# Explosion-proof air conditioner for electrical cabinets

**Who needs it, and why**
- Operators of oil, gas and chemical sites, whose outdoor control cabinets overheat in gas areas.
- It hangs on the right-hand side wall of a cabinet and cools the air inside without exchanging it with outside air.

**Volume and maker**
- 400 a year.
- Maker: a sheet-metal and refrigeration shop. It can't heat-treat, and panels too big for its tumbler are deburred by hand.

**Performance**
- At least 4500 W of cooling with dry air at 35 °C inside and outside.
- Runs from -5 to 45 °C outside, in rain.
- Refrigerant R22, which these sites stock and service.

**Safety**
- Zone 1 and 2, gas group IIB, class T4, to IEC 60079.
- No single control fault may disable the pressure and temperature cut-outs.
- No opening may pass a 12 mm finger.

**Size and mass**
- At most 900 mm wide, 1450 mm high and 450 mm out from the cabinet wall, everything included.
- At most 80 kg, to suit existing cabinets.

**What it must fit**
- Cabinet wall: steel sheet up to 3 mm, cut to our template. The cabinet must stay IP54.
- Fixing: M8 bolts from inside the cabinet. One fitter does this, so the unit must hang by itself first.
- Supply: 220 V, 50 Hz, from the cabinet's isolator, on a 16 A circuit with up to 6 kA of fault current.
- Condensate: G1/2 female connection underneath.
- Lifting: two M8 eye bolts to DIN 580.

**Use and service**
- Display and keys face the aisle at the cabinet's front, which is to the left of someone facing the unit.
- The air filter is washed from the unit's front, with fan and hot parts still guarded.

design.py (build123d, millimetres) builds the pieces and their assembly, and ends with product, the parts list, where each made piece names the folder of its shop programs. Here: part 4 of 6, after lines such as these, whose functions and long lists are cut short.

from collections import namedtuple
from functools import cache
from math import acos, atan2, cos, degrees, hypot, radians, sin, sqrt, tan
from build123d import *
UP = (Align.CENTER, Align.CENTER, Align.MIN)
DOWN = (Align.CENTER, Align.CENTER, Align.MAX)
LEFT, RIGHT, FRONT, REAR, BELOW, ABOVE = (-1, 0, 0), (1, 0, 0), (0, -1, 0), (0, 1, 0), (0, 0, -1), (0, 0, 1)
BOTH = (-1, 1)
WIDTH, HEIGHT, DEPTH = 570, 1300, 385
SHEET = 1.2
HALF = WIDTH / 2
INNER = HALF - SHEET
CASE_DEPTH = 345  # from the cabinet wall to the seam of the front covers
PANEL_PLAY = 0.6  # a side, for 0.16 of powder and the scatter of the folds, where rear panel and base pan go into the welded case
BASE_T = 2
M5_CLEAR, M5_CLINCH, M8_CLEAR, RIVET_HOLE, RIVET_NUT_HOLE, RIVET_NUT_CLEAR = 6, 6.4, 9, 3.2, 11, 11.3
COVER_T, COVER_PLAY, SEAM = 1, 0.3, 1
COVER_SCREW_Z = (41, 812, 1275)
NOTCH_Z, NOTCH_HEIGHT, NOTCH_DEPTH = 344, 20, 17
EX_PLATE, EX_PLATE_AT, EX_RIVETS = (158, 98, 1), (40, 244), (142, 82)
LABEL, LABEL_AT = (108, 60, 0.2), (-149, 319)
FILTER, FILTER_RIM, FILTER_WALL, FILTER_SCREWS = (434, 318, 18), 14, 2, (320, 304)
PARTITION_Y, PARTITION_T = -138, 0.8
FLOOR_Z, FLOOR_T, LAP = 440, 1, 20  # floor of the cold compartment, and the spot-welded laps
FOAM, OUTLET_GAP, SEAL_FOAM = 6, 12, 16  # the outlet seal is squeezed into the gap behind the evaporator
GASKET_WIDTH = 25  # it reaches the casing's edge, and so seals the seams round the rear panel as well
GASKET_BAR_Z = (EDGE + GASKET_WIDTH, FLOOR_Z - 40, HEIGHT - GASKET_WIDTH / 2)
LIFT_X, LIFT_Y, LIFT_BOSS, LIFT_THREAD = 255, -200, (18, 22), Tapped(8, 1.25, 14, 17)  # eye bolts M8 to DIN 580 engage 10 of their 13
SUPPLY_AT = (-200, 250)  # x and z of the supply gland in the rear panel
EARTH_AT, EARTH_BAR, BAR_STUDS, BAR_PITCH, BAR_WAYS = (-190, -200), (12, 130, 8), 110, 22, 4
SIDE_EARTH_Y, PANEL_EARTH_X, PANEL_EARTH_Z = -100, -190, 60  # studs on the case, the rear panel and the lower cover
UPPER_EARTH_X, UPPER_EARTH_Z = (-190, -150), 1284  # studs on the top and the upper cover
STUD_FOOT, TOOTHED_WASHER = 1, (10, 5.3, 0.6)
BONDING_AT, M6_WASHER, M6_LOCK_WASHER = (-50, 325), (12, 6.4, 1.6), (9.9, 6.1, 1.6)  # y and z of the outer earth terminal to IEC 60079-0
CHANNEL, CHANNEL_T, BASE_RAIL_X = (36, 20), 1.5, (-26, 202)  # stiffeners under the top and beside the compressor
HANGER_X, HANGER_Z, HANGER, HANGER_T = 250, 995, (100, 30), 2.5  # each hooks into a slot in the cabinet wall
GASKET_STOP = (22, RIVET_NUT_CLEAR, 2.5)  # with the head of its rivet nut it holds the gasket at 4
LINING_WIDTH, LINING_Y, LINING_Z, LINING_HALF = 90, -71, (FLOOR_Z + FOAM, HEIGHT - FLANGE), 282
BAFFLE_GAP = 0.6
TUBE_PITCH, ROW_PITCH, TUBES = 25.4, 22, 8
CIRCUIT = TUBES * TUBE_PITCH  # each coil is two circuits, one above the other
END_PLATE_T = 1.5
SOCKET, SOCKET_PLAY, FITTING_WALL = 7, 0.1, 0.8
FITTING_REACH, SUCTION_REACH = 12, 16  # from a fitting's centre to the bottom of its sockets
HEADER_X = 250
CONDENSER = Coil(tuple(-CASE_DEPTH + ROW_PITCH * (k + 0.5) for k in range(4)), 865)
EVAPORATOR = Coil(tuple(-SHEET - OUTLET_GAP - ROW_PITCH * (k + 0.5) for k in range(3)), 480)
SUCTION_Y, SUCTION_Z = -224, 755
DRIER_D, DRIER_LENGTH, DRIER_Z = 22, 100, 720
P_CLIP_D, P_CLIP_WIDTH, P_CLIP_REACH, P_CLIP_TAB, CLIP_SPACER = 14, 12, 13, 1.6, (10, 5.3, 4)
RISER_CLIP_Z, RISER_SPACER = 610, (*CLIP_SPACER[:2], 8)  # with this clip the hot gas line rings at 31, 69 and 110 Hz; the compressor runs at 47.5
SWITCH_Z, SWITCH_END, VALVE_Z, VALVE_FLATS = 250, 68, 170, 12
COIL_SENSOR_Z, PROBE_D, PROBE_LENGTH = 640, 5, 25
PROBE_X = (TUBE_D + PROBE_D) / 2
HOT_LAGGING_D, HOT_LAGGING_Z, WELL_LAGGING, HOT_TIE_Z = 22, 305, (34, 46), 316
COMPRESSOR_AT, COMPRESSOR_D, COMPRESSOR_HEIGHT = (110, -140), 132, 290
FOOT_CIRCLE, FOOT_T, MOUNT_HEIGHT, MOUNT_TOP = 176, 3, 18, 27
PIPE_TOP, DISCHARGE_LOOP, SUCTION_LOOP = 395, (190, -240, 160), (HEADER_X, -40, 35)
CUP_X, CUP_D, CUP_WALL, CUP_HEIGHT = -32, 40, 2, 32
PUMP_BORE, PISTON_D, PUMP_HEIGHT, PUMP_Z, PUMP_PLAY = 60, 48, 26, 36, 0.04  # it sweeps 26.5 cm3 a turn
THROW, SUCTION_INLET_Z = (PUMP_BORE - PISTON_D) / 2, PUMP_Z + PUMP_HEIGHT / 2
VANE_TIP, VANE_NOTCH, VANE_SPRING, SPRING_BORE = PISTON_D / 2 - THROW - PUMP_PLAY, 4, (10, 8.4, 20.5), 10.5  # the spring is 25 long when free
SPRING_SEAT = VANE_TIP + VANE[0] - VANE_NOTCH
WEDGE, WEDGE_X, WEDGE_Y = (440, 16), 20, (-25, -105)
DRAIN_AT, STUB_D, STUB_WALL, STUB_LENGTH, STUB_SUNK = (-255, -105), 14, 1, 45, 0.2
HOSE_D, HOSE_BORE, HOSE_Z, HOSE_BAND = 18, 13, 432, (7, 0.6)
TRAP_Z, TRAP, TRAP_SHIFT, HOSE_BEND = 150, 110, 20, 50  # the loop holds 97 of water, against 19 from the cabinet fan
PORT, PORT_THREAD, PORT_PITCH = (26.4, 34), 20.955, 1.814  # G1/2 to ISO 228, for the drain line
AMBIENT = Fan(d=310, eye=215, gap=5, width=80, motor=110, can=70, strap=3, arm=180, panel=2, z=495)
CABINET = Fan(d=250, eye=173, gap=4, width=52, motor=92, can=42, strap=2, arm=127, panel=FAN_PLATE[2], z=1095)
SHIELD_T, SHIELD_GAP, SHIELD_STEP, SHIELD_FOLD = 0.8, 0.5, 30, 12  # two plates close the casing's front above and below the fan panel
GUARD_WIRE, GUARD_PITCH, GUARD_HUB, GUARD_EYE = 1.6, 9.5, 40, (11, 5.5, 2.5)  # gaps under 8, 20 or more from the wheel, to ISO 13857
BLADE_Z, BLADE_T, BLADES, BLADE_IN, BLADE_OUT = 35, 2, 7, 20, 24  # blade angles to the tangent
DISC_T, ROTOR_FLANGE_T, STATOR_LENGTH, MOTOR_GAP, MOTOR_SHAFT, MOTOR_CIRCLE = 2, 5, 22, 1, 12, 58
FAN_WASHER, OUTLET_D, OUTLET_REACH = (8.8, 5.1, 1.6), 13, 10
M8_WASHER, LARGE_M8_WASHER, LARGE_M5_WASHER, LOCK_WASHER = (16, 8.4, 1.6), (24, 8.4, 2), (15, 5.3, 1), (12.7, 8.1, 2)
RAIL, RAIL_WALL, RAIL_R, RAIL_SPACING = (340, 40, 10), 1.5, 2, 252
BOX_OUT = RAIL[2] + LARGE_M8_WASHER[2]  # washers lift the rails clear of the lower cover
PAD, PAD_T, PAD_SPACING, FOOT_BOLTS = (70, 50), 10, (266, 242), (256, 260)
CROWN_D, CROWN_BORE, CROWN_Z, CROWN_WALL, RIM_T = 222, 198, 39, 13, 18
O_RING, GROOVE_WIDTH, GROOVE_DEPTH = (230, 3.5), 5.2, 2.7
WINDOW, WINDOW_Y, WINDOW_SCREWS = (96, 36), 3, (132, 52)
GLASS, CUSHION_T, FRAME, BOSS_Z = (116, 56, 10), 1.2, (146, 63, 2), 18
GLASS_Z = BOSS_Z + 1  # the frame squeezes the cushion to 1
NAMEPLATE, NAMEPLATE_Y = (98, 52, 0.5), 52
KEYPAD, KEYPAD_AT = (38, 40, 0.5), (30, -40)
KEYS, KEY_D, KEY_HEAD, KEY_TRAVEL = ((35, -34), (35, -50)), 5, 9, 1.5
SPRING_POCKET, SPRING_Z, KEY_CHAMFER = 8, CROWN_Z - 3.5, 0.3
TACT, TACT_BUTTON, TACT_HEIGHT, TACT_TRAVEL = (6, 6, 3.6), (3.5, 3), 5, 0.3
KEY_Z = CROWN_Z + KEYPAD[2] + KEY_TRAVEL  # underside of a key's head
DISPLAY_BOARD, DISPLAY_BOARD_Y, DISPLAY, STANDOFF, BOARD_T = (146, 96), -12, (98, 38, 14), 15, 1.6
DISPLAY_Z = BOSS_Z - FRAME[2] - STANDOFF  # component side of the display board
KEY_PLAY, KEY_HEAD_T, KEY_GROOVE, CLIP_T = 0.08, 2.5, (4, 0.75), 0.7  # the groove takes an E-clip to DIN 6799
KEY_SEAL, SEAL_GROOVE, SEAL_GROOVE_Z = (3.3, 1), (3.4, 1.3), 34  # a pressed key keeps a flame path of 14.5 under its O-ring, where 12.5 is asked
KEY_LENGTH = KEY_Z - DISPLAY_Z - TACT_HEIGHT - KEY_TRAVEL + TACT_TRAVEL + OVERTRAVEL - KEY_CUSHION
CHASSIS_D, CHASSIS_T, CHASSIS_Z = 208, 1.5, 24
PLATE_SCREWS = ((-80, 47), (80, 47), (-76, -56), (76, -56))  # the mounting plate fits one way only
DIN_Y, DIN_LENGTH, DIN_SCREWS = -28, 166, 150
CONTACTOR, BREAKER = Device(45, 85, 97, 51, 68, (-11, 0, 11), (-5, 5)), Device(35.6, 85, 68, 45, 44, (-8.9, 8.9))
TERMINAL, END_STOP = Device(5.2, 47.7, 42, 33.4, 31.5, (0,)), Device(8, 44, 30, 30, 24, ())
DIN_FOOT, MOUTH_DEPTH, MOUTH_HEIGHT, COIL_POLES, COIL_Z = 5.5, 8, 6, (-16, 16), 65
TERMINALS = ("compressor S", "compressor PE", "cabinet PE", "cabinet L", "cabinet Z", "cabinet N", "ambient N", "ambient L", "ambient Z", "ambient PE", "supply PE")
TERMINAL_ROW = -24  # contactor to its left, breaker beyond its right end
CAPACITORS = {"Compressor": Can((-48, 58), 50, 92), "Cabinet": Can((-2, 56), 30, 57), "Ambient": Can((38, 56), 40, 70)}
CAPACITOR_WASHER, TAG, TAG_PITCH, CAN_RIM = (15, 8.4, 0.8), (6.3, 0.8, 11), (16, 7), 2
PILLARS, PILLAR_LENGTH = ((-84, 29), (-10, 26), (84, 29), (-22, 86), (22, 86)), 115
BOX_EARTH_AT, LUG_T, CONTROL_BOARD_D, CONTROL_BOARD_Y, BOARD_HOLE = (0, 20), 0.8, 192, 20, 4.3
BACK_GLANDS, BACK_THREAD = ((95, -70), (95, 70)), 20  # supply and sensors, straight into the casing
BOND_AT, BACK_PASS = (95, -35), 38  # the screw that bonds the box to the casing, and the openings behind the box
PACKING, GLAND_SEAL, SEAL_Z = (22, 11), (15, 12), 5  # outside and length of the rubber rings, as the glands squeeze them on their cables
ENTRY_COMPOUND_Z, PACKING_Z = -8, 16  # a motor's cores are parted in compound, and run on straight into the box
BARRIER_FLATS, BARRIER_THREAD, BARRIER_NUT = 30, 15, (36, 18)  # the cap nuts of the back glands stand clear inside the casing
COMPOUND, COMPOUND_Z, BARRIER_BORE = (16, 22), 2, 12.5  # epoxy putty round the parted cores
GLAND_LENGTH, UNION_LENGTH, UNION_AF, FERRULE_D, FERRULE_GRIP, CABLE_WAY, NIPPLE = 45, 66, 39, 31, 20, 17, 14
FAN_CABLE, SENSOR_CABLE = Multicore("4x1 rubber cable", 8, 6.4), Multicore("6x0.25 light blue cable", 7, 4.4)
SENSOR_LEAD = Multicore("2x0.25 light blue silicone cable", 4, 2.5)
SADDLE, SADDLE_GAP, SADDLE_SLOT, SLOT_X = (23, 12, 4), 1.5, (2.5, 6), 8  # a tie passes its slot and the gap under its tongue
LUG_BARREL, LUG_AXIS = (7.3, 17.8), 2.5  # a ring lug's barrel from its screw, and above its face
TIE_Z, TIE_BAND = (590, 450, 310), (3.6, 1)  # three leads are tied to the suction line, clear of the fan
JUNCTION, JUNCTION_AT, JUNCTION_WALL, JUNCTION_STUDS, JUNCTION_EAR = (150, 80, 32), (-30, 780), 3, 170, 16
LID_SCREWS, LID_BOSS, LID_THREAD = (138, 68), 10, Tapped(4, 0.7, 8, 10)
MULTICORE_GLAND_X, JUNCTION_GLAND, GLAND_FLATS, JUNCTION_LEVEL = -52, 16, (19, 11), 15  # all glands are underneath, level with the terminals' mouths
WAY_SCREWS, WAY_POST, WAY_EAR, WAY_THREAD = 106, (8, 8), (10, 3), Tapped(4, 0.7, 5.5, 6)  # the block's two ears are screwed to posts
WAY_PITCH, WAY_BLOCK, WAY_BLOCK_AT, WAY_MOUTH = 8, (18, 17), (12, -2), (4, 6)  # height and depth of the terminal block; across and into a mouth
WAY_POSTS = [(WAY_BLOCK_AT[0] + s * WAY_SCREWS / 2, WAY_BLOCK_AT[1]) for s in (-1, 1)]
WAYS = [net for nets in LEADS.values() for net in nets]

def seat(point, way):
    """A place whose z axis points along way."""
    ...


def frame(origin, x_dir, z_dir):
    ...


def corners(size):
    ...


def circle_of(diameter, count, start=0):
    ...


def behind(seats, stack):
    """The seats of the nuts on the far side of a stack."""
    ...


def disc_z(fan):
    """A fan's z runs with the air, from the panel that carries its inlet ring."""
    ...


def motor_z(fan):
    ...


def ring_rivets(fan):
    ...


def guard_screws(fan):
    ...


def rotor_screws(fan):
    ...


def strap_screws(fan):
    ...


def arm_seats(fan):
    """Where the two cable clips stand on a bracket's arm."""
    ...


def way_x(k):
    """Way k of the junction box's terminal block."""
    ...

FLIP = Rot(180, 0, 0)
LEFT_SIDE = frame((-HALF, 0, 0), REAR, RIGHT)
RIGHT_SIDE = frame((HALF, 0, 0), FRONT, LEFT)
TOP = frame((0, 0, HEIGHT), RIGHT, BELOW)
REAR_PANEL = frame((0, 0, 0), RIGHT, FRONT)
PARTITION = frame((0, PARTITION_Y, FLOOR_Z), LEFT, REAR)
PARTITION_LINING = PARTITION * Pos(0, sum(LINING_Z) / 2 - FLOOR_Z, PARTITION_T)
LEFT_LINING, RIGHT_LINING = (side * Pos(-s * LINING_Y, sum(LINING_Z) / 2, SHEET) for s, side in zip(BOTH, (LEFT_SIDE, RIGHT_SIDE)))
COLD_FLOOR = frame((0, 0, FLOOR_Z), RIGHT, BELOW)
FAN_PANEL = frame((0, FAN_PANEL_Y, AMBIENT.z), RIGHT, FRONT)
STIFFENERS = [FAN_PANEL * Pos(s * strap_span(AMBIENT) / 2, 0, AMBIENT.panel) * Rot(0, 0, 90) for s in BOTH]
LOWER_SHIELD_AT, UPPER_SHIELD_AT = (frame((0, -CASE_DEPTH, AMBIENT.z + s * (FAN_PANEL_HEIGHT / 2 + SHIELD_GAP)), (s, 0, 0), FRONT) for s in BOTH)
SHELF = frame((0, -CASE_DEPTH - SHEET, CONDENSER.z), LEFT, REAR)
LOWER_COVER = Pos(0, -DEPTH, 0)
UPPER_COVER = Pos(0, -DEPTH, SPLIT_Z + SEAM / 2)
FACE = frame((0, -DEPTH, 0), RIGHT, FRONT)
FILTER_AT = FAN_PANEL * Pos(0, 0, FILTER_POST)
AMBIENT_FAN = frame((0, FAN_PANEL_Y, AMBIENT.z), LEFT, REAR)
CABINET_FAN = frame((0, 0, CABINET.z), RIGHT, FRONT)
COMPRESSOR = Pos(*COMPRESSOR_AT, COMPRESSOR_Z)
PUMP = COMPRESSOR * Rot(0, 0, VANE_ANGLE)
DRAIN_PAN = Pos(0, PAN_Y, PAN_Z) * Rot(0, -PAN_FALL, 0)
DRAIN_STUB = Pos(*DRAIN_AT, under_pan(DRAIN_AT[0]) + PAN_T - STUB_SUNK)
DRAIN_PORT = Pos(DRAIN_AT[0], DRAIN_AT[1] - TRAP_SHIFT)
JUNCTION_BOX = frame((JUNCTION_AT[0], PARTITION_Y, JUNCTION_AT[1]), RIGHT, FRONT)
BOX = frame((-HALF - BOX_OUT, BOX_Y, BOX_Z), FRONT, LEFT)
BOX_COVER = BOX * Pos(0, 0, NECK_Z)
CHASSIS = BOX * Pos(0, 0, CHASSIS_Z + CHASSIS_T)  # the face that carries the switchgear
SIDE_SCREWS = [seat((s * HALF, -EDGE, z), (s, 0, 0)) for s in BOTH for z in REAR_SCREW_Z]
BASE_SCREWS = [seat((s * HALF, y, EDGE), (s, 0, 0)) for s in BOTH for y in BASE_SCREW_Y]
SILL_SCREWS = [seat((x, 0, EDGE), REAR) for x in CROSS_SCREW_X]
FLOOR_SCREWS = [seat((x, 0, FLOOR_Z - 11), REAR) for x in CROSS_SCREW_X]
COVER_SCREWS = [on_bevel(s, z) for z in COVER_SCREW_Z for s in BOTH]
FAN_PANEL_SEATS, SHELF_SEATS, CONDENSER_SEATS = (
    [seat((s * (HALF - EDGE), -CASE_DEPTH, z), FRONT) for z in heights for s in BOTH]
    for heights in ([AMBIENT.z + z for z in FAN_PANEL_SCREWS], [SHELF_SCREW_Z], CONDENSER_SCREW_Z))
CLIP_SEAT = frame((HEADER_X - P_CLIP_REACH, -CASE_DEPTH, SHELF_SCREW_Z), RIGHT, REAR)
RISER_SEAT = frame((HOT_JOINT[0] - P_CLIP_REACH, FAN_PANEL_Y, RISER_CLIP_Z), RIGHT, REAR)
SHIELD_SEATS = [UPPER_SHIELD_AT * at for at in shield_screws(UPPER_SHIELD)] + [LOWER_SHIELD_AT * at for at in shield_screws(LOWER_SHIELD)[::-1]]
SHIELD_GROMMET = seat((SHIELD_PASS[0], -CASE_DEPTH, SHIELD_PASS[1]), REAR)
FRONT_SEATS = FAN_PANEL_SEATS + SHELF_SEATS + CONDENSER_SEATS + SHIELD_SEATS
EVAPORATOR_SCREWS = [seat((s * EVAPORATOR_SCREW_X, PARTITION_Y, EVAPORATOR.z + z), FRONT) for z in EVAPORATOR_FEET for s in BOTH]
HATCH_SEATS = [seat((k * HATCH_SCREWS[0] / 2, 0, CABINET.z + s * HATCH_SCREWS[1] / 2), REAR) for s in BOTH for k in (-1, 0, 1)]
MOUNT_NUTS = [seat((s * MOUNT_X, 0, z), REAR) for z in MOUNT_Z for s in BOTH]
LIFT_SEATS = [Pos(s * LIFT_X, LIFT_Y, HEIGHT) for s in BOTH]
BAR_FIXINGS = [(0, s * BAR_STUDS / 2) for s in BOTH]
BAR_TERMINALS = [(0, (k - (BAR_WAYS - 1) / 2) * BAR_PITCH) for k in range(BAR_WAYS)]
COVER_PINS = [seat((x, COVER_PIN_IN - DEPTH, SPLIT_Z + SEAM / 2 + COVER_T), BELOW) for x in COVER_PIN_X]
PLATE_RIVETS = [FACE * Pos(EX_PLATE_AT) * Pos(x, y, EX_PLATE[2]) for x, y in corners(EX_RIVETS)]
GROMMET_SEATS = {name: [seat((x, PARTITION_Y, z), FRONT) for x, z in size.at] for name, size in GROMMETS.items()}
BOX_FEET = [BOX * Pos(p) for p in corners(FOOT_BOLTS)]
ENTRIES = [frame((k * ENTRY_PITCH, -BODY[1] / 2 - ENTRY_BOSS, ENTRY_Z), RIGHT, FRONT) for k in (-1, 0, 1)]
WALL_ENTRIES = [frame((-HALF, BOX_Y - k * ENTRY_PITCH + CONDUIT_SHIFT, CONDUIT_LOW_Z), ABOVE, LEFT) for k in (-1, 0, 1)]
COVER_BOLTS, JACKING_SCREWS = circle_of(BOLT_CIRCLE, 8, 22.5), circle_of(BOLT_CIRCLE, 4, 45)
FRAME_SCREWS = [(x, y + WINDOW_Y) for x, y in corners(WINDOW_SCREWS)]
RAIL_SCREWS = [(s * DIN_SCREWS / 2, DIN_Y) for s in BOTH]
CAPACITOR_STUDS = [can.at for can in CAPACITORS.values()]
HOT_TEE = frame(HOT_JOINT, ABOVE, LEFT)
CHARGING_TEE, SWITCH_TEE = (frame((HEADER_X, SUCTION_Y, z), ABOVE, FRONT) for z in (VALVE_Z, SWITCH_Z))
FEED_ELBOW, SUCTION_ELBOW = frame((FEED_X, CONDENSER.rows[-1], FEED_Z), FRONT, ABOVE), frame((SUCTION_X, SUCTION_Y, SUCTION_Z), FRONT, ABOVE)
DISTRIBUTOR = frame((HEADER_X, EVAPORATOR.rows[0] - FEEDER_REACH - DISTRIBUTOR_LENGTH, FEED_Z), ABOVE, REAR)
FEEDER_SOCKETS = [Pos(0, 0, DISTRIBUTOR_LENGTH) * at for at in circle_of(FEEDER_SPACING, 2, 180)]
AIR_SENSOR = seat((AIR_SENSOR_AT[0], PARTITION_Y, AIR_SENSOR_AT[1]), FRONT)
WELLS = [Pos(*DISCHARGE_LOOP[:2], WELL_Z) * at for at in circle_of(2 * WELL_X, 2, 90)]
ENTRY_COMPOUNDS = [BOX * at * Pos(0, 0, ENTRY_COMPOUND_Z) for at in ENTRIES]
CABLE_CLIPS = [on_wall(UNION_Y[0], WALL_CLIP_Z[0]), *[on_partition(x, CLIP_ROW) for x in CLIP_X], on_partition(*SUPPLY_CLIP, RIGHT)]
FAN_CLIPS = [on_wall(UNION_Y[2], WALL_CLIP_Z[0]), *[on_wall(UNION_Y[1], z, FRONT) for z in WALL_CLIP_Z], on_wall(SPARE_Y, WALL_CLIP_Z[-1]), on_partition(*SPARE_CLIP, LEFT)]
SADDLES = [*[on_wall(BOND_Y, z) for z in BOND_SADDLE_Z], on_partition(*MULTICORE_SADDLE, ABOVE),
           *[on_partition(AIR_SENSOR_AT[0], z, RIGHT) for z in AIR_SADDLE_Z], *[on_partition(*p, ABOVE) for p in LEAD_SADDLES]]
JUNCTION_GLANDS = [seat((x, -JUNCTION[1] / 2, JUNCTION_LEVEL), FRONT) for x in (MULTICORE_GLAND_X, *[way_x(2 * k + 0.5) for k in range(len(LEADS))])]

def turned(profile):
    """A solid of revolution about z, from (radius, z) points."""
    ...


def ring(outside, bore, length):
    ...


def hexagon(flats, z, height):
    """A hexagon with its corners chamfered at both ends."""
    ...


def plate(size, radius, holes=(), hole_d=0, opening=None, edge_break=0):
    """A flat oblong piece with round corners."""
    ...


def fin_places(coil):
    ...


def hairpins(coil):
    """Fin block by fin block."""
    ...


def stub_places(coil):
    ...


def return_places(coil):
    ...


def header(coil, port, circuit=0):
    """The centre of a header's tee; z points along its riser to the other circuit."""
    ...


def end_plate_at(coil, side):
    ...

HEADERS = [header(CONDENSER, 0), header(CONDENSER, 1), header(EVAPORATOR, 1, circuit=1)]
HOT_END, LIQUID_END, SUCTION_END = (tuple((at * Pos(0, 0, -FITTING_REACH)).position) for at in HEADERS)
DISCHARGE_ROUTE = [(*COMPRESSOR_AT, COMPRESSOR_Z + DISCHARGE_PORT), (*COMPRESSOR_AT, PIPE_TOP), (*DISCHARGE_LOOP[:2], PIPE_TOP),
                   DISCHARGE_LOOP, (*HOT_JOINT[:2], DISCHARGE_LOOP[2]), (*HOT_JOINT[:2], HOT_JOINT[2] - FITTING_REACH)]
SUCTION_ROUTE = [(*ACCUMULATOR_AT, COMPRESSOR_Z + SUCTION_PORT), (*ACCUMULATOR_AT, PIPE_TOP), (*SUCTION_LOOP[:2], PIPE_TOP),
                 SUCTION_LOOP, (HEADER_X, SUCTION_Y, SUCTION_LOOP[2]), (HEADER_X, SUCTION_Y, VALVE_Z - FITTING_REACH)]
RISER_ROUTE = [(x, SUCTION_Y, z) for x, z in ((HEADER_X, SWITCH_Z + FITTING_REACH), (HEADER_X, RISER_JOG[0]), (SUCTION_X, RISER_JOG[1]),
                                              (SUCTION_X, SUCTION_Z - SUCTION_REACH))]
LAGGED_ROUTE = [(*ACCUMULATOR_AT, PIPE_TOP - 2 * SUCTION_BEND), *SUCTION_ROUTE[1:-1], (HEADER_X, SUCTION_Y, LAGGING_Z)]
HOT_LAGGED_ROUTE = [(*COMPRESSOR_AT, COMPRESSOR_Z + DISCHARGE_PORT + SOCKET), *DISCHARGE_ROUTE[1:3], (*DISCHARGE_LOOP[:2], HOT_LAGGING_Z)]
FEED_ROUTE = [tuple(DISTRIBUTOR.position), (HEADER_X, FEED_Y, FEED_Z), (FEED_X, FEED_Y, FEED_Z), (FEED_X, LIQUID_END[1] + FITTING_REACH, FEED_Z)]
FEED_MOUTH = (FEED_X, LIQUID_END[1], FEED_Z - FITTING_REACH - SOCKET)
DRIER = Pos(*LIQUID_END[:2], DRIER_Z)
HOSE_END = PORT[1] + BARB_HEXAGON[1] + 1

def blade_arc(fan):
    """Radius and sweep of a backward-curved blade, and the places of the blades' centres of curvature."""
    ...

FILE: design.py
def make_junction_box():
    """With its glands, which are drawn closed on their cables"""
    width, height, depth = JUNCTION
    with BuildPart() as case:
        add(plate(JUNCTION, 5))
        with BuildSketch(Plane.XY.offset(JUNCTION_WALL)):
            RectangleRounded(width - 2 * JUNCTION_WALL, height - 2 * JUNCTION_WALL, 2)
            with Locations(*corners(LID_SCREWS)):
                Circle(LID_BOSS / 2, mode=Mode.SUBTRACT)
        extrude(amount=depth, mode=Mode.SUBTRACT)
        with Locations((0, 0, depth)), Locations(*corners(LID_SCREWS)):
            Hole(LID_THREAD.d / 2, LID_THREAD.drilled)
        with Locations(*WAY_POSTS):
            Cylinder(WAY_POST[0] / 2, WAY_POST[1], align=UP)
            with Locations((0, 0, WAY_POST[1])):
                Hole(WAY_THREAD.d / 2, WAY_THREAD.drilled)
        with BuildSketch():
            SlotCenterToCenter(JUNCTION_STUDS, JUNCTION_EAR)
        extrude(amount=JUNCTION_WALL)
        with Locations(*[Pos(s * JUNCTION_STUDS / 2, 0) * FLIP for s in BOTH]):
            CounterBoreHole(2.75, 4, STUD_FOOT + 0.2, JUNCTION_WALL)
        for seats, flats, cable in zip((JUNCTION_GLANDS[:1], JUNCTION_GLANDS[1:]), GLAND_FLATS, (SENSOR_CABLE, SENSOR_LEAD)):
            with Locations(*seats):
                add(hexagon(flats, 0, JUNCTION_GLAND))
                with Locations((0, 0, -JUNCTION_WALL)):
                    Cylinder(cable.d / 2, JUNCTION_WALL + JUNCTION_GLAND, align=UP, mode=Mode.SUBTRACT)
    return case.part


def make_junction_lid():
    """Its foamed-in gasket is left out"""
    return plate((*JUNCTION[:2], JUNCTION_WALL), 5, corners(LID_SCREWS), BOARD_HOLE)


def make_junction_terminals():
    """The leads enter from below and the multicore's cores from above; plug-in bridges join the ways of one net. The origin is that of its box."""
    (high, deep), (d, length), y = WAY_BLOCK, WAY_MOUTH, WAY_BLOCK_AT[1]
    bridged = [ways for net in dict.fromkeys(WAYS) if len(ways := [k for k, other in enumerate(WAYS) if other == net]) > 1]
    with BuildPart() as block:
        with Locations((*WAY_BLOCK_AT, JUNCTION_WALL)):
            Box(len(WAYS) * WAY_PITCH, high, deep, align=UP)
        with Locations((*WAY_BLOCK_AT, WAY_POST[1])):
            add(plate((WAY_SCREWS + WAY_EAR[0], *WAY_EAR), 2, [(s * WAY_SCREWS / 2, 0) for s in BOTH], BOARD_HOLE))
        for s in BOTH:
            with Locations(*[seat((way_x(k), y + s * high / 2, JUNCTION_LEVEL), (0, s, 0)) for k in range(len(WAYS))]):
                Hole(d / 2, length)
            with Locations(*[(way_x(k), y + s * (high - length) / 2, JUNCTION_WALL + deep) for k in range(len(WAYS))]):
                Hole(d / 2, 2)  # clamp screws
        for ways in bridged:
            row = (d / 2 if len(ways) > 2 else -d / 2) + y
            with Locations(*[(way_x(k), row, JUNCTION_WALL + deep) for k in ways]):
                Box(d, d / 2, d, align=UP)
            with Locations((way_x((ways[0] + ways[-1]) / 2), row, JUNCTION_WALL + deep + d)):
                Box((ways[-1] - ways[0]) * WAY_PITCH, d / 2, d / 2, align=DOWN)
    return block.part


# ---------------------------------------------------------------- Standard parts
def shank(d, length):
    return [(0, -length), (0.38 * d, -length), (d / 2, 0.12 * d - length), (d / 2, 0)]


def pan_screw(d, length, head, height):
    with BuildPart() as screw:
        add(turned([*shank(d, length), (head / 2, 0), (head / 2, height), (0, height)]))
        fillet(screw.edges().filter_by(GeomType.CIRCLE).sort_by(Axis.Z)[-1], 0.55 * height)
        with Locations((0, 0, height)), PolarLocations(0, 2, angular_range=180):
            Box(0.9 * d, 0.2 * d, height, mode=Mode.SUBTRACT)
    return screw.part


def cap_screw(d, length, head, key):
    with BuildPart() as screw:
        add(turned([*shank(d, length), (head / 2, 0), (head / 2, 0.9 * d), (head / 2 - 0.1 * d, d), (0, d)]))
        with BuildSketch(Plane.XY.offset(d)):
            RegularPolygon(key / 2, 6, major_radius=False)
        extrude(amount=-0.55 * d, mode=Mode.SUBTRACT)
    return screw.part


def hex_nut(d, flats, height):
    with BuildPart() as nut:
        add(hexagon(flats, 0, height))
        Hole(d / 2)
    return nut.part


def lock_nut(d, flats, height, collar):
    """A hexagon nut with a nylon ring in its collar."""
    with BuildPart() as nut:
        add(hexagon(flats, 0, height))
        with Locations((0, 0, height)):
            Cone(0.47 * flats, 0.4 * flats, collar, align=UP)
        Hole(d / 2)
    return nut.part


def weld_stud(d, length, foot):
    return turned([(0, 0), (foot / 2, 0), (foot / 2, STUD_FOOT), (d / 2, STUD_FOOT), (d / 2, length - 0.1 * d), (0.4 * d, length), (0, length)])


def make_clinch_nut():
    return turned([(2.5, -0.9), (M5_CLINCH / 2, -0.9), (M5_CLINCH / 2, 0), (4.35, 0), (4.35, 2), (2.5, 2)])


def make_rivet_nut():
    """Closed at its end, so that neither rain nor air passes."""
    return turned([(0, -19), (4.5, -19), (5.5, -18), (5.5, 0), (8, 0), (8, 1.5), (4.5, 1.5), (4.5, -8.5), (4, -8.5), (4, -17.5), (0, -17.5)])


def set_rivet(grip):
    head = [(1.5, 0), (2.6, 0), (2.2, 0.9), (1.3, 1.55), (0, 1.8)]
    return turned(head + [(r, -grip - z) for r, z in head[::-1]])


def grommet(size, sheet=PARTITION_T):
    hole, bore, outside, t, _ = size
    half = [(bore / 2, t), (outside / 2 - 0.4 * t, t), (outside / 2, 0.6 * t), (outside / 2, 0), (hole / 2, 0)]
    return turned(half + [(r, -sheet - z) for r, z in half[::-1]])


def make_cover_pin():
    return turned([(0, 0), (2.5, 0), (2.5, 9.4), (1.9, 10), (0, 10)])


def make_e_clip():
    with BuildPart() as clip:
        add(ring(9, KEY_GROOVE[0], CLIP_T))
        with Locations((4, 0)):
            Box(8, 3.3, 2, mode=Mode.SUBTRACT)
    return clip.part


def o_ring(bore, cord):
    with BuildPart() as seal:
        Torus((bore + cord) / 2, cord / 2)
    return seal.part


def make_ring_terminal():
    with BuildPart() as terminal:
        with BuildSketch():
            Circle(4.75)
            Rectangle(9, 4, align=(Align.MIN, Align.CENTER))
            Circle(2.65, mode=Mode.SUBTRACT)
        extrude(amount=LUG_T)
        with Locations(seat((LUG_BARREL[0], 0, LUG_AXIS), RIGHT)):
            add(ring(4.9, 3, LUG_BARREL[1] - LUG_BARREL[0]))
    return terminal.part


def lock_washer(outside, bore, t):
    with BuildPart() as washer:
        add(ring(outside, bore, t))
        Box(outside, 0.4 * t, 4 * t, align=(Align.MIN, Align.CENTER, Align.CENTER), rotation=(15, 0, 0), mode=Mode.SUBTRACT)
    return washer.part


def toothed_washer(outside, bore, t):
    with BuildPart() as washer:
        add(ring(outside, bore, t))
        with PolarLocations(outside / 2, 8):
            Box(4 * t, 2 * t, 4 * t, mode=Mode.SUBTRACT)
    return washer.part


def make_hose_clip():
    """A band that is pinched tight at its ear."""
    with BuildPart() as clip:
        with BuildSketch():
            for grow, mode in ((HOSE_BAND[1], Mode.ADD), (0, Mode.SUBTRACT)):
                Circle(HOSE_D / 2 - 0.1 + grow, mode=mode)
                Rectangle(HOSE_D / 2 + 2.5 + grow, 2 + 2 * grow, align=(Align.MIN, Align.CENTER), mode=mode)
        extrude(amount=HOSE_BAND[0])
    return clip.part


def make_trap_tie():
    """Drawn tight round both legs of the hose's loop."""
    (width, t), d = TIE_BAND, HOSE_D - 0.2
    with BuildPart() as tie:
        with BuildSketch():
            with Locations((0, d / 2)):
                Rectangle(6, 5, align=(Align.CENTER, Align.MIN))
            SlotCenterToCenter(TRAP_SHIFT, d + 2 * t)
            SlotCenterToCenter(TRAP_SHIFT, d, mode=Mode.SUBTRACT)
        extrude(amount=width / 2, both=True)
    return tie.part


def make_lagging_tie():
    """Drawn tight under the wells, it grips the probes' leads as well."""
    (width, t), d = TIE_BAND, HOT_LAGGING_D - 0.2
    with BuildPart() as tie:
        with BuildSketch():
            with Locations((d / 2, 0)):
                Rectangle(5, 6, align=(Align.MIN, Align.CENTER))
            Circle(d / 2 + t)
            Circle(d / 2, mode=Mode.SUBTRACT)
        extrude(amount=width / 2, both=True)
    return tie.part


def make_cable_saddle():
    """Stands on a weld stud; a tie draws the leads, which run along y, onto its tongue."""
    length, width, height = SADDLE
    with BuildPart() as saddle:
        Cylinder(width / 2, height, align=UP)
        with BuildSketch(Plane.XY.offset(SADDLE_GAP)):
            Rectangle(length - width / 2, width, align=(Align.MIN, Align.CENTER))
            with Locations((SLOT_X, 0)):
                Rectangle(*SADDLE_SLOT, mode=Mode.SUBTRACT)
        extrude(amount=height - SADDLE_GAP)
        Hole(CLIP_SPACER[1] / 2)
    return saddle.part


# ---------------------------------------------------------------- Where each copy stands
def fan_places(name, fan, at, stiffener=0):
    bracket_seats = behind([at * p for p in strap_screws(fan)], fan.panel + stiffener)
    guard_seats = [at * p for p in guard_screws(fan)]
    disc, motor = at * Pos(0, 0, disc_z(fan)), at * Pos(0, 0, motor_z(fan))
    impeller_seats = [disc * p * FLIP for p in rotor_screws(fan)]
    motor_seats = [motor * Pos(0, 0, fan.strap) * p for p in circle_of(MOTOR_CIRCLE, 4, 45)]
    clip_seats = [at * p for p in arm_seats(fan)]
    return {
        f"{name} inlet ring": [at * FLIP],
        f"{name} ring rivet": behind([at * p for p in ring_rivets(fan)], fan.panel),
        f"{name} guard": behind([at], fan.panel),
        f"{name} guard nut": guard_seats,
        f"{name} guard screw": behind(guard_seats, fan.panel + GUARD_EYE[2]),
        f"{name} shroud": [at * Pos(0, 0, BLADE_Z)],
        f"{name} blade": [at * Pos(0, 0, BLADE_Z) * p for p in blade_arc(fan)[2]],
        f"{name} disc": [disc],
        f"{name} impeller washer": impeller_seats,
        f"{name} impeller screw": [p * Pos(0, 0, FAN_WASHER[2]) for p in impeller_seats],
        f"{name} motor rotor": [disc * Pos(0, 0, DISC_T)],
        f"{name} motor stator": [motor],
        f"{name} motor washer": motor_seats,
        f"{name} motor screw": [p * Pos(0, 0, FAN_WASHER[2]) for p in motor_seats],
        f"{name} bracket": [at],
        f"{name} bracket nut": [at * Pos(0, 0, fan.strap) * p for p in strap_screws(fan)],
        f"{name} bracket washer": bracket_seats,
        f"{name} bracket screw": [p * Pos(0, 0, FAN_WASHER[2]) for p in bracket_seats],
        f"{name} cable clip": clip_seats,
        f"{name} clip screw": behind(clip_seats, fan.strap),
        f"{name} clip nut": [p * Pos(0, 0, P_CLIP_TAB) for p in clip_seats],
    }


def coil_places(name, coil):
    return {
        f"{name} left plate": [end_plate_at(coil, -1)],
        f"{name} right plate": [end_plate_at(coil, 1)],
    }


def on_rail(x):
    return CHASSIS * Pos(x, DIN_Y, 2)


COILS = (CONDENSER, EVAPORATOR)
FEET = [Pos(*COMPRESSOR_AT, BASE_T) * at for at in circle_of(FOOT_CIRCLE, 3, 60)]
SENSOR_CLIP = frame((*SUCTION_END[:2], COIL_SENSOR_Z), RIGHT, ABOVE)  # the lead leaves downward, so that condensate runs away from the probe
PIPE_CLIPS = [CLIP_SEAT * Pos(0, 0, CLIP_SPACER[2]), RISER_SEAT * Pos(0, 0, RISER_SPACER[2])]
TERMINAL_AT = {name: on_rail(TERMINAL_ROW + (k + 0.5) * TERMINAL.width) for k, name in enumerate(TERMINALS)}
CONTACTOR_AT = on_rail(TERMINAL_ROW - CONTACTOR.width / 2)
BREAKER_AT = on_rail(TERMINAL_ROW + len(TERMINALS) * TERMINAL.width + BREAKER.width / 2)
PLATE_EARTH, BOND = CHASSIS * Pos(BOX_EARTH_AT), BOX * Pos(BOND_AT) * Rot(0, 0, 90) * FLIP
SUPPLY_GLAND = seat((SUPPLY_AT[0], 0, SUPPLY_AT[1]), REAR)
GLANDS = behind([SUPPLY_GLAND], SHEET) + [BOX * Pos(p) * FLIP for p in BACK_GLANDS]
BAR_FEET = [Pos(*EARTH_AT, BASE_T) * Pos(p) for p in BAR_FIXINGS]
BAR = Pos(*EARTH_AT, BASE_T + STUD_FOOT + CLIP_SPACER[2])
BAR_LUGS = [BAR * Pos(*p, EARTH_BAR[2]) * Rot(0, 0, 180 if k else 0) for k, p in enumerate(BAR_TERMINALS)]  # the first points to the lower cover's grommet
PANEL_STUDS = [frame((-INNER, SIDE_EARTH_Y, PANEL_EARTH_Z), FRONT, RIGHT), frame((PANEL_EARTH_X, -SHEET, PANEL_EARTH_Z), LEFT, FRONT),
               frame((PANEL_EARTH_X, COVER_T - DEPTH, PANEL_EARTH_Z), LEFT, REAR), frame((UPPER_EARTH_X[0], -CASE_DEPTH, UPPER_EARTH_Z), LEFT, FRONT),
               frame((UPPER_EARTH_X[1], COVER_T - DEPTH, UPPER_EARTH_Z), LEFT, REAR)]
PANEL_LUGS = [at * Pos(0, 0, STUD_FOOT) for at in PANEL_STUDS]
UNDER_NUTS = [BAR * Pos(*p, EARTH_BAR[2]) for p in BAR_FIXINGS] + [at * Pos(0, 0, LUG_T) for at in PANEL_LUGS]
OVER_LUG = Pos(0, 0, LUG_T + TOOTHED_WASHER[2])
BONDING = seat((-HALF, *BONDING_AT), LEFT)
JUNCTION_FEET = [JUNCTION_BOX * Pos(s * JUNCTION_STUDS / 2, 0) for s in BOTH]
DISPLAY_SEATS = behind([BOX_COVER * Pos(*p, DISPLAY_Z) for p in FRAME_SCREWS], BOARD_T)

AT = {
    "Left side": [LEFT_SIDE], "Right side": [RIGHT_SIDE], "Top": [TOP], "Base pan": [Location()], "Rear panel": [REAR_PANEL],
    "Partition": [PARTITION], "Cold floor": [COLD_FLOOR], "Fan panel": [FAN_PANEL], "Condenser shelf": [SHELF],
    "Cover lug": [frame((s * HALF, -CASE_DEPTH, z), (-s, 0, 0), (0, 0, -s)) for z in COVER_SCREW_Z for s in BOTH],
    "Upper cover": [UPPER_COVER], "Lower cover": [LOWER_COVER], "Cover pin": COVER_PINS,
    "Notch plug": [Pos(COVER_T / 2 - HALF - COVER_PLAY, -CASE_DEPTH, NOTCH_Z)],
    "Ex plate": [FACE * Pos(EX_PLATE_AT)], "Plate rivet": PLATE_RIVETS, "Warning label": [FACE * Pos(LABEL_AT)],
    "Air filter": [FILTER_AT],
    "Filter post": [FAN_PANEL * Pos(p) for p in corners(FILTER_SCREWS)],
    "Filter screw": [FILTER_AT * Pos(*p, FILTER_WALL) for p in corners(FILTER_SCREWS)],
    "Gasket upright": [REAR_PANEL * Pos(s * (HALF - GASKET_WIDTH / 2), HEIGHT / 2, -FOAM) for s in BOTH],
    "Gasket bar": [REAR_PANEL * Pos(0, z, -FOAM) for z in GASKET_BAR_Z],
    "Outlet seal": [REAR_PANEL * Pos(0, EVAPORATOR.z + CIRCUIT, SHEET)],
    "Evaporator baffle": [REAR_PANEL * Pos(0, EVAPORATOR.z + 2 * CIRCUIT + BAFFLE_GAP, SHEET)],
    "Partition lining": [PARTITION_LINING], "Top lining": [TOP * Pos(0, -LINING_Y, SHEET)], "Floor lining": [Pos(0, PARTITION_Y / 2, FLOOR_Z)],
    "Box side lining": [LEFT_LINING], "Side lining": [RIGHT_LINING],
    "Gasket stop": MOUNT_NUTS, "Mounting nut": [at * Pos(0, 0, GASKET_STOP[2]) for at in MOUNT_NUTS],
    "Hanger": [frame((s * HANGER_X, 0, HANGER_Z), (0, 0, -s), REAR) for s in BOTH],
    "Fan stiffener": STIFFENERS, "Upper guard plate": [UPPER_SHIELD_AT], "Lower guard plate": [LOWER_SHIELD_AT],

    "Guard plate screw": [at * Pos(0, 0, SHIELD_T) for at in SHIELD_SEATS], "Bond grommet": [SHIELD_GROMMET],
    "Lifting beam": [TOP * Pos(0, -LIFT_Y, SHEET)], "Lifting boss": [at * Pos(0, 0, -SHEET - CHANNEL_T) for at in LIFT_SEATS],
    "Fan plate": [CABINET_FAN], "Hatch screw": [at * Pos(0, 0, CABINET.panel) for at in HATCH_SEATS], "Hatch nut": behind(HATCH_SEATS, SHEET),
    "Base rail": [frame((x, -CASE_DEPTH / 2, BASE_T), REAR, ABOVE) for x in BASE_RAIL_X],
    "Cover washer": COVER_SCREWS, "Cover screw": [at * Pos(0, 0, LARGE_M5_WASHER[2]) for at in COVER_SCREWS],
    "Lug nut": behind(COVER_SCREWS, COVER_T + SHEET),
    "Rear screw": SIDE_SCREWS + SILL_SCREWS + FLOOR_SCREWS, "Rear nut": behind(SIDE_SCREWS, 2 * SHEET + PANEL_PLAY),
    "Floor nut": behind(FLOOR_SCREWS, SHEET + FLOOR_T),
    "Base screw": BASE_SCREWS, "Base nut": behind(BASE_SCREWS, SHEET + PANEL_PLAY + BASE_T) + behind(SILL_SCREWS, SHEET + BASE_T),
    "Flange nut": behind(FRONT_SEATS, SHEET),
    "Fan panel screw": [at * Pos(0, 0, AMBIENT.panel) for at in FAN_PANEL_SEATS],
    "Shelf screw": [at * Pos(0, 0, SHEET) for at in SHELF_SEATS],
    "Condenser screw": [at * Pos(0, 0, END_PLATE_T) for at in CONDENSER_SEATS],
    "Evaporator screw": EVAPORATOR_SCREWS, "Evaporator nut": behind(EVAPORATOR_SCREWS, PARTITION_T + END_PLATE_T),
    **{f"{name} grommet": seats for name, seats in GROMMET_SEATS.items()},
    "Supply gland": GLANDS[:1], "Supply locknut": [SUPPLY_GLAND],
    "Earth stud": BAR_FEET + PANEL_STUDS, "Bar spacer": [at * Pos(0, 0, STUD_FOOT) for at in BAR_FEET], "Earth bar": [BAR],
    "Earth lug": [PLATE_EARTH, BOND, *PANEL_LUGS, *BAR_LUGS], "Earth bar screw": [at * OVER_LUG for at in BAR_LUGS],
    "Stud washer": UNDER_NUTS, "Earth nut": [at * Pos(0, 0, TOOTHED_WASHER[2]) for at in UNDER_NUTS],
    "Earth washer": [at * Pos(0, 0, LUG_T) for at in (PLATE_EARTH, BOND, *BAR_LUGS)],
    "Bonding stud": [BONDING], "Bonding washer": [BONDING * Pos(0, 0, STUD_FOOT + k * M6_WASHER[2]) for k in (0, 1)],
    "Bonding lock washer": [BONDING * Pos(0, 0, STUD_FOOT + 2 * M6_WASHER[2])], "Bonding nut": [BONDING * Pos(0, 0, STUD_FOOT + 2 * M6_WASHER[2] + M6_LOCK_WASHER[2])],
    "Junction box": [JUNCTION_BOX], "Junction stud": JUNCTION_FEET, "Junction nut": [at * Pos(0, 0, JUNCTION_WALL) for at in JUNCTION_FEET],
    "Junction terminals": [JUNCTION_BOX], "Junction lid": [JUNCTION_BOX * Pos(0, 0, JUNCTION[2])],
    "Terminal screw": [JUNCTION_BOX * Pos(*p, WAY_POST[1] + WAY_EAR[1]) for p in WAY_POSTS],
    "Lid screw": [JUNCTION_BOX * Pos(*p, JUNCTION[2] + JUNCTION_WALL) for p in corners(LID_SCREWS)],
    "Cable stud": CABLE_CLIPS + FAN_CLIPS + SADDLES,
    **{name: [at * Pos(0, 0, STUD_FOOT + z) for at in seats] for name, seats, z in (
        ("Cable clip", CABLE_CLIPS, 0), ("Cable clip nut", CABLE_CLIPS, P_CLIP_TAB), ("Fan cable clip", FAN_CLIPS, 0), ("Fan clip nut", FAN_CLIPS, P_CLIP_TAB),
        ("Cable saddle", SADDLES, 0), ("Saddle nut", SADDLES, SADDLE[2]))},

    **coil_places("Condenser", CONDENSER), **coil_places("Evaporator", EVAPORATOR),
    "Fin block": [at for coil in COILS for at in fin_places(coil)],
    "Hairpin": [at for coil in COILS for at in hairpins(coil)],
    "Header stub": [at for coil in COILS for at in stub_places(coil)],
    "Return bend": [at for coil in COILS for at in return_places(coil)],
    "Header tee": HEADERS[:2], "Suction tee": HEADERS[2:],
    "Distributor": [DISTRIBUTOR], "Feeder": [DISTRIBUTOR * at for at in FEEDER_SOCKETS], "Feeder elbow": [header(EVAPORATOR, 0, c) * FLIP for c in (0, 1)],
    "Header riser": [at * Pos(0, 0, FITTING_REACH) for at in HEADERS], "Header elbow": [at * Pos(0, 0, CIRCUIT) for at in HEADERS],
    "Discharge pipe": [Pos(DISCHARGE_ROUTE[0])], "Hot gas tail": [Pos(HOT_END)], "Suction pipe": [Pos(SUCTION_ROUTE[0])],
    "Suction nipple": [Pos(HEADER_X, SUCTION_Y, VALVE_Z + FITTING_REACH)], "Suction riser": [Pos(RISER_ROUTE[0])],
    "Clip spacer": [CLIP_SEAT], "Riser spacer": [RISER_SEAT], "Pipe clip": PIPE_CLIPS,
    "Clip screw": behind([CLIP_SEAT], SHEET), "Riser screw": behind([RISER_SEAT], 2 * AMBIENT.panel), "Clip nut": [at * Pos(0, 0, P_CLIP_TAB) for at in PIPE_CLIPS],
    "Feed tail": [Pos(FEED_ROUTE[0])], "Suction tail": [Pos(SUCTION_END)],
    "Feed elbow": [FEED_ELBOW], "Suction elbow": [SUCTION_ELBOW],
    "Liquid pipe": [DRIER * Pos(0, 0, DRIER_LENGTH - SOCKET)], "Filter drier": [DRIER], "Capillary": [DRIER * Pos(0, 0, SOCKET)],
    "Suction lagging": [Pos(LAGGED_ROUTE[-1])], "Loop lagging": [Pos(LAGGED_ROUTE[0])], "Feed lagging": [Pos(FEED_MOUTH)],
    "Discharge access tee": [HOT_TEE], "Suction access tee": [CHARGING_TEE, SWITCH_TEE],
    "High pressure switch": [HOT_TEE], "Low pressure switch": [SWITCH_TEE], "Valve cap": [CHARGING_TEE],
    "Tube sensor": [WELLS[0], SENSOR_CLIP * Pos(PROBE_X, 0, -5)], "Discharge thermostat": WELLS[1:], "Sensor clip": [SENSOR_CLIP], "Sensor well": WELLS,
    "Discharge lagging": [Pos(HOT_LAGGED_ROUTE[0])], "Lagging tie": [Pos(*DISCHARGE_LOOP[:2], HOT_TIE_Z)],
    "Compressor": [COMPRESSOR], "Compressor rotor": [PUMP], "Compressor vane": [PUMP * Pos(VANE_TIP, 0, PUMP_Z + PUMP_PLAY)],
    "Vane spring": [PUMP * seat((SPRING_SEAT, 0, SUCTION_INLET_Z), RIGHT)],
    "Compressor stud": FEET, "Compressor mount": FEET, "Mount sleeve": FEET,
    "Mount washer": [at * Pos(0, 0, MOUNT_TOP) for at in FEET], "Mount nut": [at * Pos(0, 0, MOUNT_TOP + LARGE_M8_WASHER[2]) for at in FEET],
    "Potting cup": [COMPRESSOR * Pos(CUP_X, 0, COMPRESSOR_HEIGHT)], "Terminal potting": [COMPRESSOR * Pos(CUP_X, 0, COMPRESSOR_HEIGHT)],
    "Drain pan": [DRAIN_PAN], "Drain stub": [DRAIN_STUB * Pos(0, 0, -STUB_LENGTH)], "Drain grommet": [Pos(*DRAIN_AT, FLOOR_Z)],
    "Pan wedge": [frame((0, y + WEDGE[1] / 2, FLOOR_Z + FOAM), RIGHT, FRONT) for y in WEDGE_Y],
    "Drain hose": [Pos(*DRAIN_AT, HOSE_Z)], "Trap tie": [DRAIN_PORT * frame((0, TRAP_SHIFT / 2, TRAP_Z + TRAP / 2), FRONT, ABOVE)],
    "Hose clip": [Pos(*DRAIN_AT, HOSE_Z - 2 * HOSE_BAND[0]), DRAIN_PORT * Pos(0, 0, HOSE_END + HOSE_BAND[0])],
    "Drain port": [DRAIN_PORT], "Hose barb": [DRAIN_PORT * Pos(0, 0, PORT[1])],

    **fan_places("Ambient", AMBIENT, AMBIENT_FAN, AMBIENT.panel), **fan_places("Cabinet", CABINET, CABINET_FAN),
    "Air sensor": [AIR_SENSOR], "Sensor nut": behind([AIR_SENSOR], PARTITION_T),

    "Box rail": [BOX * Rot(0, 0, turn) * Pos(0, RAIL_SPACING / 2, -RAIL[2] / 2) for turn in (0, 180)],
    "Box body": [BOX], "Box cover": [BOX_COVER], "Cover seal": [BOX_COVER * Pos(0, 0, GROOVE_DEPTH / 2)],
    "Foot washer": [at * Pos(0, 0, PAD_T) for at in BOX_FEET], "Foot bolt": [at * Pos(0, 0, PAD_T + M8_WASHER[2]) for at in BOX_FEET],
    "Rail sleeve": behind(BOX_FEET, RAIL_WALL), "Rail spacer": behind(BOX_FEET, RAIL[2]),
    "Backing washer": behind(BOX_FEET, BOX_OUT + SHEET), "Foot nut": behind(BOX_FEET, BOX_OUT + SHEET + LARGE_M8_WASHER[2]),
    "Lock washer": [BOX_COVER * Pos(0, 0, RIM_T) * at for at in COVER_BOLTS],
    "Cover bolt": [BOX_COVER * Pos(0, 0, RIM_T + LOCK_WASHER[2]) * at for at in COVER_BOLTS],
    "Jacking screw": [BOX_COVER * Pos(0, 0, 30.5) * at for at in JACKING_SCREWS],
    "Jacking nut": [BOX_COVER * Pos(0, 0, RIM_T) * at for at in JACKING_SCREWS],
    "Nameplate": [BOX_COVER * Pos(0, NAMEPLATE_Y, CROWN_Z)], "Keypad plate": [BOX_COVER * Pos(*KEYPAD_AT, CROWN_Z)],
    "Window glass": [BOX_COVER * Pos(0, WINDOW_Y, GLASS_Z)],
    "Window cushion": [BOX_COVER * Pos(0, WINDOW_Y, GLASS_Z - CUSHION_T)],
    "Window frame": [BOX_COVER * Pos(0, WINDOW_Y, BOSS_Z - FRAME[2])],
    "Window screw": [BOX_COVER * Pos(*p, CROWN_Z) for p in FRAME_SCREWS],
    "Standoff": [BOX_COVER * Pos(*p, DISPLAY_Z) for p in FRAME_SCREWS],
    "Display board": [BOX_COVER * Pos(0, DISPLAY_BOARD_Y, DISPLAY_Z - BOARD_T)], "Display": [BOX_COVER * Pos(0, WINDOW_Y, DISPLAY_Z)],
    "Link clip": DISPLAY_SEATS[:1], "Display screw": [DISPLAY_SEATS[0] * Pos(0, 0, P_CLIP_TAB), *DISPLAY_SEATS[1:]],
    "Key": [BOX_COVER * Pos(*p, KEY_Z) for p in KEYS], "Key spring": [BOX_COVER * Pos(*p, SPRING_Z) for p in KEYS],
    "Key switch": [BOX_COVER * Pos(*p, DISPLAY_Z) for p in KEYS], "Switch button": [BOX_COVER * Pos(*p, DISPLAY_Z + TACT_HEIGHT) for p in KEYS],
    "Key clip": [BOX_COVER * Pos(*p, BOSS_Z - CLIP_T) for p in KEYS], "Key cap": [BOX_COVER * Pos(*p, KEY_Z - KEY_LENGTH) for p in KEYS],
    "Key seal": [BOX_COVER * Pos(*p, SEAL_GROOVE_Z + SEAL_GROOVE[1] / 2) for p in KEYS],
    "Mounting plate": [CHASSIS], "Plate screw": [CHASSIS * Pos(p) for p in PLATE_SCREWS],
    "Plate nut": behind([CHASSIS * Pos(p) for p in (*RAIL_SCREWS, BOX_EARTH_AT)], CHASSIS_T),
    "Earth screw": [PLATE_EARTH * OVER_LUG], "Bond screw": [BOND * OVER_LUG],
    "DIN rail": [CHASSIS * Pos(0, DIN_Y)], "Rail screw": [CHASSIS * Pos(*p, 1) for p in RAIL_SCREWS],
    "Circuit breaker": [BREAKER_AT], "Contactor": [CONTACTOR_AT],
    "Rail terminal": [at for name, at in TERMINAL_AT.items() if not name.endswith("PE")],
    "Earth terminal": [at for name, at in TERMINAL_AT.items() if name.endswith("PE")],
    "Terminal bridge": [TERMINAL_AT["cabinet N"] * Pos(TERMINAL.width / 2, 0, TERMINAL.depth + DIN_FOOT)],
    "End stop": [CONTACTOR_AT * Pos(-(CONTACTOR.width + END_STOP.width) / 2, 0), BREAKER_AT * Pos((BREAKER.width + END_STOP.width) / 2, 0)],
    **{f"{name} capacitor": [CHASSIS * Pos(can.at)] for name, can in CAPACITORS.items()},
    "Capacitor washer": behind([CHASSIS * Pos(p) for p in CAPACITOR_STUDS], CHASSIS_T),
    "Capacitor nut": behind([CHASSIS * Pos(p) for p in CAPACITOR_STUDS], CHASSIS_T + CAPACITOR_WASHER[2]),
    "Board pillar": [CHASSIS * Pos(p) for p in PILLARS], "Pillar screw": behind([CHASSIS * Pos(p) for p in PILLARS], CHASSIS_T),
    "Control board": [CHASSIS * Pos(0, 0, PILLAR_LENGTH)], "Board screw": [CHASSIS * Pos(*p, PILLAR_LENGTH + BOARD_T) for p in PILLARS],
    "Back gland": GLANDS[1:], "Packing gland": [BOX * at for at in ENTRIES],
    "Packing ring": [BOX * ENTRIES[0] * Pos(0, 0, PACKING_Z)], "Fan packing ring": [BOX * at * Pos(0, 0, PACKING_Z) for at in ENTRIES[1:]],
    "Compressor compound": ENTRY_COMPOUNDS[:1], "Fan compound": ENTRY_COMPOUNDS[1:],
    "Supply seal": [GLANDS[0] * Pos(0, 0, SEAL_Z)],
    **{f"{name} {part}": [at * Pos(0, 0, z)] for name, at in zip(("Supply", "Sensor"), GLANDS[1:]) for part, z in (("compound", COMPOUND_Z), ("sheath seal", BARRIER_NUT[0]))},
    "Box gasket": [BOX * Pos(BOND_AT[0], 0, -BOX_OUT)],
    "Box union": [BOX * at * Pos(0, 0, GLAND_LENGTH) for at in ENTRIES], "Wall union": WALL_ENTRIES,
    "Union locknut": behind(WALL_ENTRIES, SHEET), "Cable bush": behind(WALL_ENTRIES[:1], NIPPLE), "Fan cable bush": behind(WALL_ENTRIES[1:], NIPPLE),
    "Conduit": [Pos((BOX * at * Pos(0, 0, GLAND_LENGTH + UNION_LENGTH)).position) for at in ENTRIES],
}


def placed(name, piece):
    return [at * piece for at in AT[name]]


# ---------------------------------------------------------------- Words for the product
def copies(name):
    return [f"{name}-{k + 1}" for k in range(len(AT[name]))]


def place_of(copy):
    name, _, number = copy.rpartition("-")
    return AT[name][int(number) - 1]


def point(copy, x=0, y=0, z=0):
    """A point of a copy, in the product's coordinates."""
    return [round(v, 3) for v in (place_of(copy) * Pos(x, y, z)).position]


def made(names, material, finish, **more):
    return {name: {"folder": name.lower().replace(" ", "_"), "material": material, "finish": finish, **more} for name in names}


def bought(names, what, finish=None, material=None, grams=None, **more):
    entry = {"bought": what, "finish": finish, "material": material, "grams": grams, **more}
    return {name: {key: value for key, value in entry.items() if value} for name in names}


def thread(d, pitch, z0, z1, at=Location(), male=False):
    return {"male": male, "d": d, "pitch": pitch, "from": list((at * Pos(0, 0, z0)).position), "to": list((at * Pos(0, 0, z1)).position)}


def joined(some, others, how):
    """Joins each of some to one of others, taken in turn."""
    return [[copy, others[k % len(others)], how] for k, copy in enumerate(some)]


def put(some, way=None, travel=30, **more):
    step = {"put": [some] if isinstance(some, str) else some, **more}
    return {**step, "from": way, "travel": travel} if way else step


def axially(some, travel=20, sign=1):
    """Steps that bring each copy in along its own z axis."""
    ways = {}
    for copy in copies(some) if isinstance(some, str) else some:
        ways.setdefault(tuple(round(sign * v, 5) for v in Plane(place_of(copy)).z_dir), []).append(copy)
    return [put(group, way, travel) for way, group in ways.items()]


def aside(name, steps, way=None, travel=30, **more):
    """A group that is built on the bench and then fitted."""
    return [{"group": name, "steps": steps}, put("@" + name, way, travel, **more)]


def of_coil(coil, name):
    """The copies of a coil piece that belong to this coil."""
    return [copy for copy in copies(name) if (place_of(copy).position.Y < PARTITION_Y) == (coil == CONDENSER)]


def coil_joins(name, coil):
    """Tubes are expanded into fins and end plates; bends, stubs and headers are torch-brazed."""
    def ends(pieces, offsets=(0,)):
        return [(copy, Vector(point(copy, z=offset)[1:])) for piece in pieces for copy in of_coil(coil, piece) for offset in offsets]

    def brazed(some, others):
        return [[copy, other, "solder"] for copy, here in some for other, there in others if (here - there).length < 1]

    legs, blocks, stubs = [s * TUBE_PITCH / 2 for s in BOTH], of_coil(coil, "Fin block"), ends(["Header stub"])
    return [*[[copy, other, "press"] for k, copy in enumerate(of_coil(coil, "Hairpin"))
              for other in (blocks[2 * k // TUBES], f"{name} left plate-1", f"{name} right plate-1")],
            *brazed(ends(["Return bend"], legs) + stubs, ends(["Hairpin"], legs)),
            *brazed(ends(["Header tee", "Suction tee", "Header elbow", "Feeder elbow"]), stubs)]
